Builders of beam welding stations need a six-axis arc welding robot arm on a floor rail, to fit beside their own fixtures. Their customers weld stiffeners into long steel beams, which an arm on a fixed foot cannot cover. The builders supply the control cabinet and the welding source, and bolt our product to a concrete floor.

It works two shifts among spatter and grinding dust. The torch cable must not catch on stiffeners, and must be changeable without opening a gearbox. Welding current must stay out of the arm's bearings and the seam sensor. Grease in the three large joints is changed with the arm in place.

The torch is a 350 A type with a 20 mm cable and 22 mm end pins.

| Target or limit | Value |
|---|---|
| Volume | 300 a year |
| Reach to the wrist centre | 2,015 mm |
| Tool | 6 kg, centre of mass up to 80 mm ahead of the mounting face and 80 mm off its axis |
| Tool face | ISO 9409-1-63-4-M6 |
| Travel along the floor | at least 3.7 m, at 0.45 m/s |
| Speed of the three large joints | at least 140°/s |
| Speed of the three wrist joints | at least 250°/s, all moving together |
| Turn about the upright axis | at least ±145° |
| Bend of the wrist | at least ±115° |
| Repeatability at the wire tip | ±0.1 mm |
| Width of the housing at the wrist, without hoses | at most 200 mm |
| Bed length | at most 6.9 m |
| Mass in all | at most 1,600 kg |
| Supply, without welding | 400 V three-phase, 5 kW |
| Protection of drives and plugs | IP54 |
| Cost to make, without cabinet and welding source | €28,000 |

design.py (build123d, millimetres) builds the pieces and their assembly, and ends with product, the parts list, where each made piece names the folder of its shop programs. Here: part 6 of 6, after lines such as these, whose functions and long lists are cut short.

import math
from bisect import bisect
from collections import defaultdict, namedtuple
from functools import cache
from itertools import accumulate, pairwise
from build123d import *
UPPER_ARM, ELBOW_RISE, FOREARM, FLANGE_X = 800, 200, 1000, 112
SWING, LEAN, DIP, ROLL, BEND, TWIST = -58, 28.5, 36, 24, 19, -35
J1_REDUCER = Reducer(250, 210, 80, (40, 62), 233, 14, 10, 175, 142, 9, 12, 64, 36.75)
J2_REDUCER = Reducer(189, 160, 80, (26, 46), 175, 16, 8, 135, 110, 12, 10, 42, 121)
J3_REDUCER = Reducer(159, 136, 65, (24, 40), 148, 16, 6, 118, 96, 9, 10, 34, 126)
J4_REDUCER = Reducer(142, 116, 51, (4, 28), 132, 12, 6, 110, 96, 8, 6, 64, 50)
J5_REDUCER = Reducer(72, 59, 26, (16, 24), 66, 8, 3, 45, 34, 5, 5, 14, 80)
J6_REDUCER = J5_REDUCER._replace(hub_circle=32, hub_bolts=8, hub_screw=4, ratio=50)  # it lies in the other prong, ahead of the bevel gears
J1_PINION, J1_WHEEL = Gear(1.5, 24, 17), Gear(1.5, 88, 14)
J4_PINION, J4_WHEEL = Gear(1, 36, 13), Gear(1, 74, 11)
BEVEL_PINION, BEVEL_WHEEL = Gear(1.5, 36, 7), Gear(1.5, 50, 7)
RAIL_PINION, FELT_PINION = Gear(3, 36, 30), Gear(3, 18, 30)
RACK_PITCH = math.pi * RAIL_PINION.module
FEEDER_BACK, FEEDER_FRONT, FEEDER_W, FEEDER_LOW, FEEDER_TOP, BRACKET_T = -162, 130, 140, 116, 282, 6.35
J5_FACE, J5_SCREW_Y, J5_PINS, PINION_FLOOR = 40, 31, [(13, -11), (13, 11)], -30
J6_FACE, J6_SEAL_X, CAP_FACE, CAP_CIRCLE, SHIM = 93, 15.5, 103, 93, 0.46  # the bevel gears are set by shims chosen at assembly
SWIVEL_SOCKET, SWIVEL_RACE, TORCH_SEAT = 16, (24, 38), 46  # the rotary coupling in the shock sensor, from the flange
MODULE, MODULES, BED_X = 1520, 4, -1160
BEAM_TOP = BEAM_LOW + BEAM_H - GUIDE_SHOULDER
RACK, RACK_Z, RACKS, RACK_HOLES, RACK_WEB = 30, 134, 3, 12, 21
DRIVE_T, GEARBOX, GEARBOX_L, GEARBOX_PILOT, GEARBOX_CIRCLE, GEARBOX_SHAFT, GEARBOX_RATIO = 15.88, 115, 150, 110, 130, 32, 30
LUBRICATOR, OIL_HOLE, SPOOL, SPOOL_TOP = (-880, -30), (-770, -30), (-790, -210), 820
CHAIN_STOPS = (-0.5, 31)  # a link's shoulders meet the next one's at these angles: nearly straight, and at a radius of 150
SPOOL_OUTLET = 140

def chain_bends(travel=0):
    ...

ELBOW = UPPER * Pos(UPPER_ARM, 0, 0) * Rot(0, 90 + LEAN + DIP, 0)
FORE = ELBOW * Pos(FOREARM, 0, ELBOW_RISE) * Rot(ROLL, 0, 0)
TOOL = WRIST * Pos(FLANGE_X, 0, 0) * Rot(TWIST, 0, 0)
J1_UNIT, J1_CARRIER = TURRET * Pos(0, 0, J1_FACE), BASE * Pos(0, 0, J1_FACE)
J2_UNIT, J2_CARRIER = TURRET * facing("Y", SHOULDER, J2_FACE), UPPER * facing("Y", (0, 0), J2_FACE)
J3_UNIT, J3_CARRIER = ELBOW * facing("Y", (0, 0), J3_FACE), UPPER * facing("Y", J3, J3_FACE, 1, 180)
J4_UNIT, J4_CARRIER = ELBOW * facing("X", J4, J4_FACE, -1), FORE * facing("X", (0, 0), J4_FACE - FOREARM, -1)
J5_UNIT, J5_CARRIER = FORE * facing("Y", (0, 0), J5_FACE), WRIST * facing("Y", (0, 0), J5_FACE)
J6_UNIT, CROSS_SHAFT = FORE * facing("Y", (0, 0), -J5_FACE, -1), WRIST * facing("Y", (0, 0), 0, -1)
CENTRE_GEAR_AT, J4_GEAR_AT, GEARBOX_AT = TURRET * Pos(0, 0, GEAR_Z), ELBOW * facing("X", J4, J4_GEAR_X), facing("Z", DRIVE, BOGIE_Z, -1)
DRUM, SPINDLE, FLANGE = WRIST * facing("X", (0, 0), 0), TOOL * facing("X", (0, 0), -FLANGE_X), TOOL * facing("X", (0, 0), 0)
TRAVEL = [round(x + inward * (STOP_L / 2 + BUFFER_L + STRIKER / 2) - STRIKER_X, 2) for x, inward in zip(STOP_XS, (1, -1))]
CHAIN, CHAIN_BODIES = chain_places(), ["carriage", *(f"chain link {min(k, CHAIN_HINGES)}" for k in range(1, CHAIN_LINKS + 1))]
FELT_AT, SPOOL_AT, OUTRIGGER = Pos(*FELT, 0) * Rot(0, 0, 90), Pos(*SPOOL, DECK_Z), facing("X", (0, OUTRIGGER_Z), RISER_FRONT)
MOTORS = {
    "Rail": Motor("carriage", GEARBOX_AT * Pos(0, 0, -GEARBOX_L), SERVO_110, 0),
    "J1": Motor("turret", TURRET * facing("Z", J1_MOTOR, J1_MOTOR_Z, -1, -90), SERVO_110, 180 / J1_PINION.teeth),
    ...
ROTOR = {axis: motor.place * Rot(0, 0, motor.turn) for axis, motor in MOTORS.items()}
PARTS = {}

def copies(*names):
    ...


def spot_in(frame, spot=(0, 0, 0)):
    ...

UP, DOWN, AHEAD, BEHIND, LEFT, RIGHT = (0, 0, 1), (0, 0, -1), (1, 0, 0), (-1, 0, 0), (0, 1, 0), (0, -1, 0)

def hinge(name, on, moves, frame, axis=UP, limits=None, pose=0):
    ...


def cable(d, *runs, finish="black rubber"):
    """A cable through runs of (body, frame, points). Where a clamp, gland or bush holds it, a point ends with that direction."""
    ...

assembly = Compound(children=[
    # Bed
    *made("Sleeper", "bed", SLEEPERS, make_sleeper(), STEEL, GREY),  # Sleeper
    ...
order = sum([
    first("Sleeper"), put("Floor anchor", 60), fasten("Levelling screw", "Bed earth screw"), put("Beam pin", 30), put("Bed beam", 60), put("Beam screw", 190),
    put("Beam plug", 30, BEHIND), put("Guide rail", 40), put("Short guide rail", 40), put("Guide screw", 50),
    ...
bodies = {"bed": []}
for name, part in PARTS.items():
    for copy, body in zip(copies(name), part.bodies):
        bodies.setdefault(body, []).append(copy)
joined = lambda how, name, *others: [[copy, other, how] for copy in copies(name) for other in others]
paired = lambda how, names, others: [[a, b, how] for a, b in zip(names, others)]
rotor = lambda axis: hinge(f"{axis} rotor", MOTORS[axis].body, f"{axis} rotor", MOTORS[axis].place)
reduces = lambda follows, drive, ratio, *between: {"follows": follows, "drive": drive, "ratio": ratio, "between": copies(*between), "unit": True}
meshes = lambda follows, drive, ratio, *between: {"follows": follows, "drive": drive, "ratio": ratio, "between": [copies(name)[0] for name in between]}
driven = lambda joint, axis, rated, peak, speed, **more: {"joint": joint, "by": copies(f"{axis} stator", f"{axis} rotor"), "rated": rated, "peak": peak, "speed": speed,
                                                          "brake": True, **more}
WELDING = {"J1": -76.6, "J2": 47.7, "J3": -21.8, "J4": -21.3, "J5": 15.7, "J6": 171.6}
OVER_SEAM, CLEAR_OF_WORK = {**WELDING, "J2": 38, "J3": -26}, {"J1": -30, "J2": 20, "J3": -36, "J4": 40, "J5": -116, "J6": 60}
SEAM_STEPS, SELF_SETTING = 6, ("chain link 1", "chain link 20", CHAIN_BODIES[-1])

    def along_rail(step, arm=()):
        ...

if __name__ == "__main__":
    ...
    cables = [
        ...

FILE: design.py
        # The liner is stiff and stands in one wide arch from the spool's mast, long enough for the arm's full reach
        cable(9, ("carriage", SPOOL_AT, (SPOOL_OUTLET, 0, SPOOL_TOP), (SPOOL_OUTLET, 0, SPOOL_TOP + 120), (30, 10, 1200), (-200, 160, 1340), (-260, 460, 1380), (-60, 720, 1400), (240, 760, 1480)),
              ("elbow", ELBOW, (-470, 10, 50), (-421, 0, 125), (-336, 0, 180), (-240, 0, 204), (FEEDER_BACK - 16, 0, ELBOW_RISE))),
    ]

    product = {
        "name": "Six-axis arc welding robot arm on a floor rail",
        "yearly": 300,
        "pieces": {name: part.entry for name, part in PARTS.items()},
        "bodies": bodies,
        # Screws in reducers, gears, pulleys and stops are set with thread lock; covers and motor flanges are bedded in liquid gasket
        "joins": [
            *paired("weld", copies("Jack lug"), copies("Drive plate", "Striker plate")), *joined("weld", "Drive bridge", "Drive plate-1", "Striker plate-1"),
            *joined("weld", "Striker", "Striker plate-1"), *joined("weld", "Riser end", "Deck-1", "Riser top-1"), *joined("weld", "Riser side", "Deck-1", "Riser top-1", *copies("Riser end")),
            *joined("weld", "Riser rib", "Deck-1", "Riser top-1"), *paired("weld", copies("Riser rib"), copies("Riser side")), *joined("weld", "Outrigger", "Riser end-2", "Cleaner post-1"),
            *joined("weld", "Cleaner post", "Cleaner seat-1"), *joined("weld", "Chain bracket", "Outrigger-1"),
            *paired("press", copies("Beam plug"), [f"Bed beam-{k}" for k in (1, MODULES + 1, MODULES, 2 * MODULES)]),
            # Dowels are m6 in H7, a light press, and are shut in once the pieces are bolted together
            *joined("press", "Foot pin", "Riser top-1"), *joined("press", "Diamond pin", "Riser top-1"),
            *joined("press", "Neck pin", "Forearm fork-1"), *joined("press", "Tool pin", "Tool flange-1"),
            *paired("press", copies("Beam pin"), [f"Sleeper-{round(2 * (pin.position.X - BED_X) / MODULE) + 1}" for pin in PARTS["Beam pin"].places]),
            *paired("press", copies("J1 lip seal", "J2 lip seal", "J3 lip seal", "J4 guide tube"), copies("Turret", "Turret", "Elbow housing", "Elbow housing")),
            *paired("press", copies("J4 lip seal", "J6 lip seal", "Lead seal"), copies("J4 reducer output", "Wrist body", "Connector box")),
            *joined("press", "Board spacer", "Connector plate-1"),
            *paired("press", copies("J1 bumper", "J2 bumper", "J3 bumper"), copies("J1 stop screw", "J2 stop screw", "J3 stop screw")),
            *paired("press", copies("J3 lead bush", "Fork cable bush", "Lead grommet", "Post grommet"), copies("Elbow housing", "Forearm fork", "Cleaner post", "Outrigger")),
            *joined("press", "Wrist lead bush", "Forearm fork-1"), *joined("press", "Torch cable pipe", "Fork cable bush-1", "Wrist lead bush-1"), *joined("press", "Window trim", "Upper arm-1"),
            *joined("press", "J6 inner ring", "Bevel wheel-1"), *joined("press", "J6 guide tube", "Bevel wheel-1"), *joined("press", "Access plug", "Wrist body-1"), *joined("press", "J5 pin", "Wrist body-1"),
            *joined("press", "Wrist inner ring", "J6 reducer output-1"), *joined("press", "Wrist outer ring", "Wrist body-1"),
            *paired("glue", copies("Zero mark"), copies("Elbow housing", "Forearm neck")), *joined("rests", "Work beam", *copies("Trestle")),
        ],
        "joints": [
            {"name": "rail", "type": "slide", "on": "bed", "moves": "carriage", "at": [0, 0, BEAM_TOP], "axis": list(AHEAD), "range": TRAVEL},
            # The stop screws of J1, J2 and J3 meet their lugs a few degrees past these ranges
            hinge("J1", "carriage", "turret", J1_UNIT, UP, (-165, 165), SWING),
            hinge("J2", "turret", "upper arm", J2_UNIT, UP, (-80, 135), -LEAN),
            hinge("J3", "upper arm", "elbow", J3_UNIT, UP, (-155, 81), LEAN + DIP),
            # J4, J5 and J6 have no hard stops: the controller keeps their ranges
            hinge("J4", "elbow", "forearm", J4_UNIT, DOWN, (-180, 180), ROLL),
            hinge("J5", "forearm", "wrist", FORE, LEFT, (-130, 130), BEND),
            hinge("J6", "wrist", "flange", DRUM * Pos(0, 0, J6_FACE), UP, (-360, 360), TWIST),
            hinge("rail pinion", "carriage", "rail pinion", GEARBOX_AT), hinge("J1 centre gear", "turret", "J1 centre gear", CENTRE_GEAR_AT),
            hinge("felt pinion", "carriage", "felt pinion", FELT_AT * Pos(0, 0, RACK_Z)), hinge("J4 wave", "elbow", "J4 wave", J4_GEAR_AT),
            hinge("J5 wave", "forearm", "J5 wave", J5_UNIT), hinge("J6 wave", "forearm", "J6 wave", J6_UNIT),
            hinge("J6 cross shaft", "wrist", "J6 cross shaft", CROSS_SHAFT * Pos(0, 0, J5_FACE)),
            # The torch cable holds the swivel still while the flange turns round it
            hinge("torch swivel", "flange", "torch swivel", TOOL * Pos(sum(SWIVEL_RACE) / 2, 0, 0), AHEAD),
            *[rotor(axis) for axis in MOTORS],
            *[{**hinge(link, before, link, place, LEFT, CHAIN_STOPS, bend), "limp": True}
              for (before, link), place, bend in zip(pairwise(CHAIN_BODIES), CHAIN[1:], chain_bends())],
        ],
        "stops": [{"joint": "rail", "at": end, "between": ["Striker-1", buffer]} for end, buffer in zip(TRAVEL, copies("Rail buffer"))],
        "couples": [
            meshes("rail pinion", "rail", -360 / (RACK_PITCH * RAIL_PINION.teeth), "Rail pinion", "Rack"),
            meshes("felt pinion", "rail", 360 / (RACK_PITCH * FELT_PINION.teeth), "Felt pinion", "Rack"),
            reduces("Rail rotor", "rail pinion", GEARBOX_RATIO, "Rail gearbox input", "Rail gearbox output"),
            reduces("J1 centre gear", "J1", J1_REDUCER.ratio, "J1 reducer input", "J1 reducer carrier"),
            meshes("J1 rotor", "J1 centre gear", J1_WHEEL.teeth / J1_PINION.teeth, "J1 pinion", "J1 centre gear"),
            reduces("J2 rotor", "J2", -J2_REDUCER.ratio, "J2 reducer input", "J2 reducer carrier"),
            reduces("J3 rotor", "J3", J3_REDUCER.ratio, "J3 reducer input", "J3 reducer carrier"),
            reduces("J4 wave", "J4", -J4_REDUCER.ratio, "J4 wave generator", "J4 reducer output"),
            meshes("J4 rotor", "J4 wave", -J4_WHEEL.teeth / J4_PINION.teeth, "J4 pinion", "J4 gear"),
            reduces("J5 wave", "J5", -J5_REDUCER.ratio, "J5 wave generator", "J5 reducer output"),
            {"follows": "J5 rotor", "drive": "J5 wave", "between": ["Pulley-1", "Pulley-2"], "belt": "J5 belt-1"},
            meshes("J6 cross shaft", "J6", -BEVEL_WHEEL.teeth / BEVEL_PINION.teeth, "Bevel pinion", "Bevel wheel"),
            # The bevel pinion lies on the J5 axis, so it must also turn with J5, which the controller adds
            reduces("J6 wave", "J6 cross shaft", -J6_REDUCER.ratio, "J6 wave generator", "J6 reducer output"),
            {"follows": "J6 rotor", "drive": "J6 wave", "between": ["Pulley-3", "Pulley-4"], "belt": "J6 belt-1"},
        ],
        "loops": [{"between": [CHAIN_BODIES[-1], "bed"], "at": spot_in(screw), "axis": list(UP)} for screw in PARTS["Chain anchor screw"].places[::2]],
        "drives": [driven("rail", "Rail", 2800, 6800, 500), driven("J1", "J1", 600, 1500, 160), driven("J2", "J2", 970, 2450, 160), driven("J3", "J3", 320, 960, 160),
                   driven("J4", "J4", 36, 110, 300), driven("J5", "J5", 18, 51, 300), driven("J6", "J6", 14, 34, 500, **{"with": "J5"})],
        "tools": [{"on": "Tool flange-1", "at": spot_in(TOOL), "payload_kg": 6}],
        "order": order,
        "show": [{"move": OVER_SEAM, "seconds": 1}, {"move": WELDING, "seconds": 0.4}, *[along_rail(step) for step in range(1, SEAM_STEPS + 1)],
                 {"move": OVER_SEAM, "seconds": 0.3}, {"move": CLEAR_OF_WORK, "seconds": 0.9},
                 *[along_rail(step, {axis: angle * step / SEAM_STEPS for axis, angle in CLEAR_OF_WORK.items()}) for step in range(SEAM_STEPS - 1, -1, -1)]],
        # Supply: the cabinet takes 400 V, 3 phases, fused at 16 A. Its 220 V transformer feeds seven servo amplifiers on a 310 V link, and it gives 24 V 10 A for the
        #   brakes and 5 V for the encoders. A stop circuit of two channels cuts the amplifiers and drops the brakes. Its cables come through the energy chain
        # Power plug (32 poles of 16 A, two for each phase of J2): J1 6 A (18 peak), J2 12 A (36), J3 4 A (12), J4 2.8 A (9), J5 and J6 1 A (3), six brakes 3.5 A in all.
        # Signal plug: six serial encoders at 5 V, 0.6 A, and their 3.6 V back-up from the battery board.
        #   The signal trunk goes by the turret box and up the outside of the upper arm, apart from the power harness.
        # Earth: every motor lead and the junction box's feed have an earth core; base and bed have earth screws of their own, on bared metal.
        # Rail: amplifier 7, 6 A (18 peak), brake 0.8 A and encoder on cables of their own; two limit switches go to the cabinet's 24 V inputs.
        # Junction box: a 220 V feed fused at 2 A, and 24 V 5 A for the cleaner's valves and the lubricator. The cleaner has an air hose of its own, at 6 bar.
        # Sensor hose: 24 V and data for the seam sensor, the shock sensor's contact in the stop circuit, and 24 V 3.5 A for the feeder's motor and gas valve.
        # Welding source: a 350 A cable and the gas hose in one sleeve to the feeder, the torch cable from there, and a return lead from the work.
        # A bundle is drawn as one cable, and a branch as a cable that starts on it
        "cables": cables,
        "stands": False,
        "mounted": copies("Floor anchor", "Sleeper", "Trestle"),  # the trestles only stand on the floor
        # IP54 holds for the arm's joints, motors and plugs; the rail lies open under its covers
        "spec": {"grams": 1280000, "volts": 400, "watts": 5000, "ip": 54},  # the mass is an estimate: 195 kg of arm, 15 kg of welding gear, 320 kg of carriage and 750 kg of bed
    }
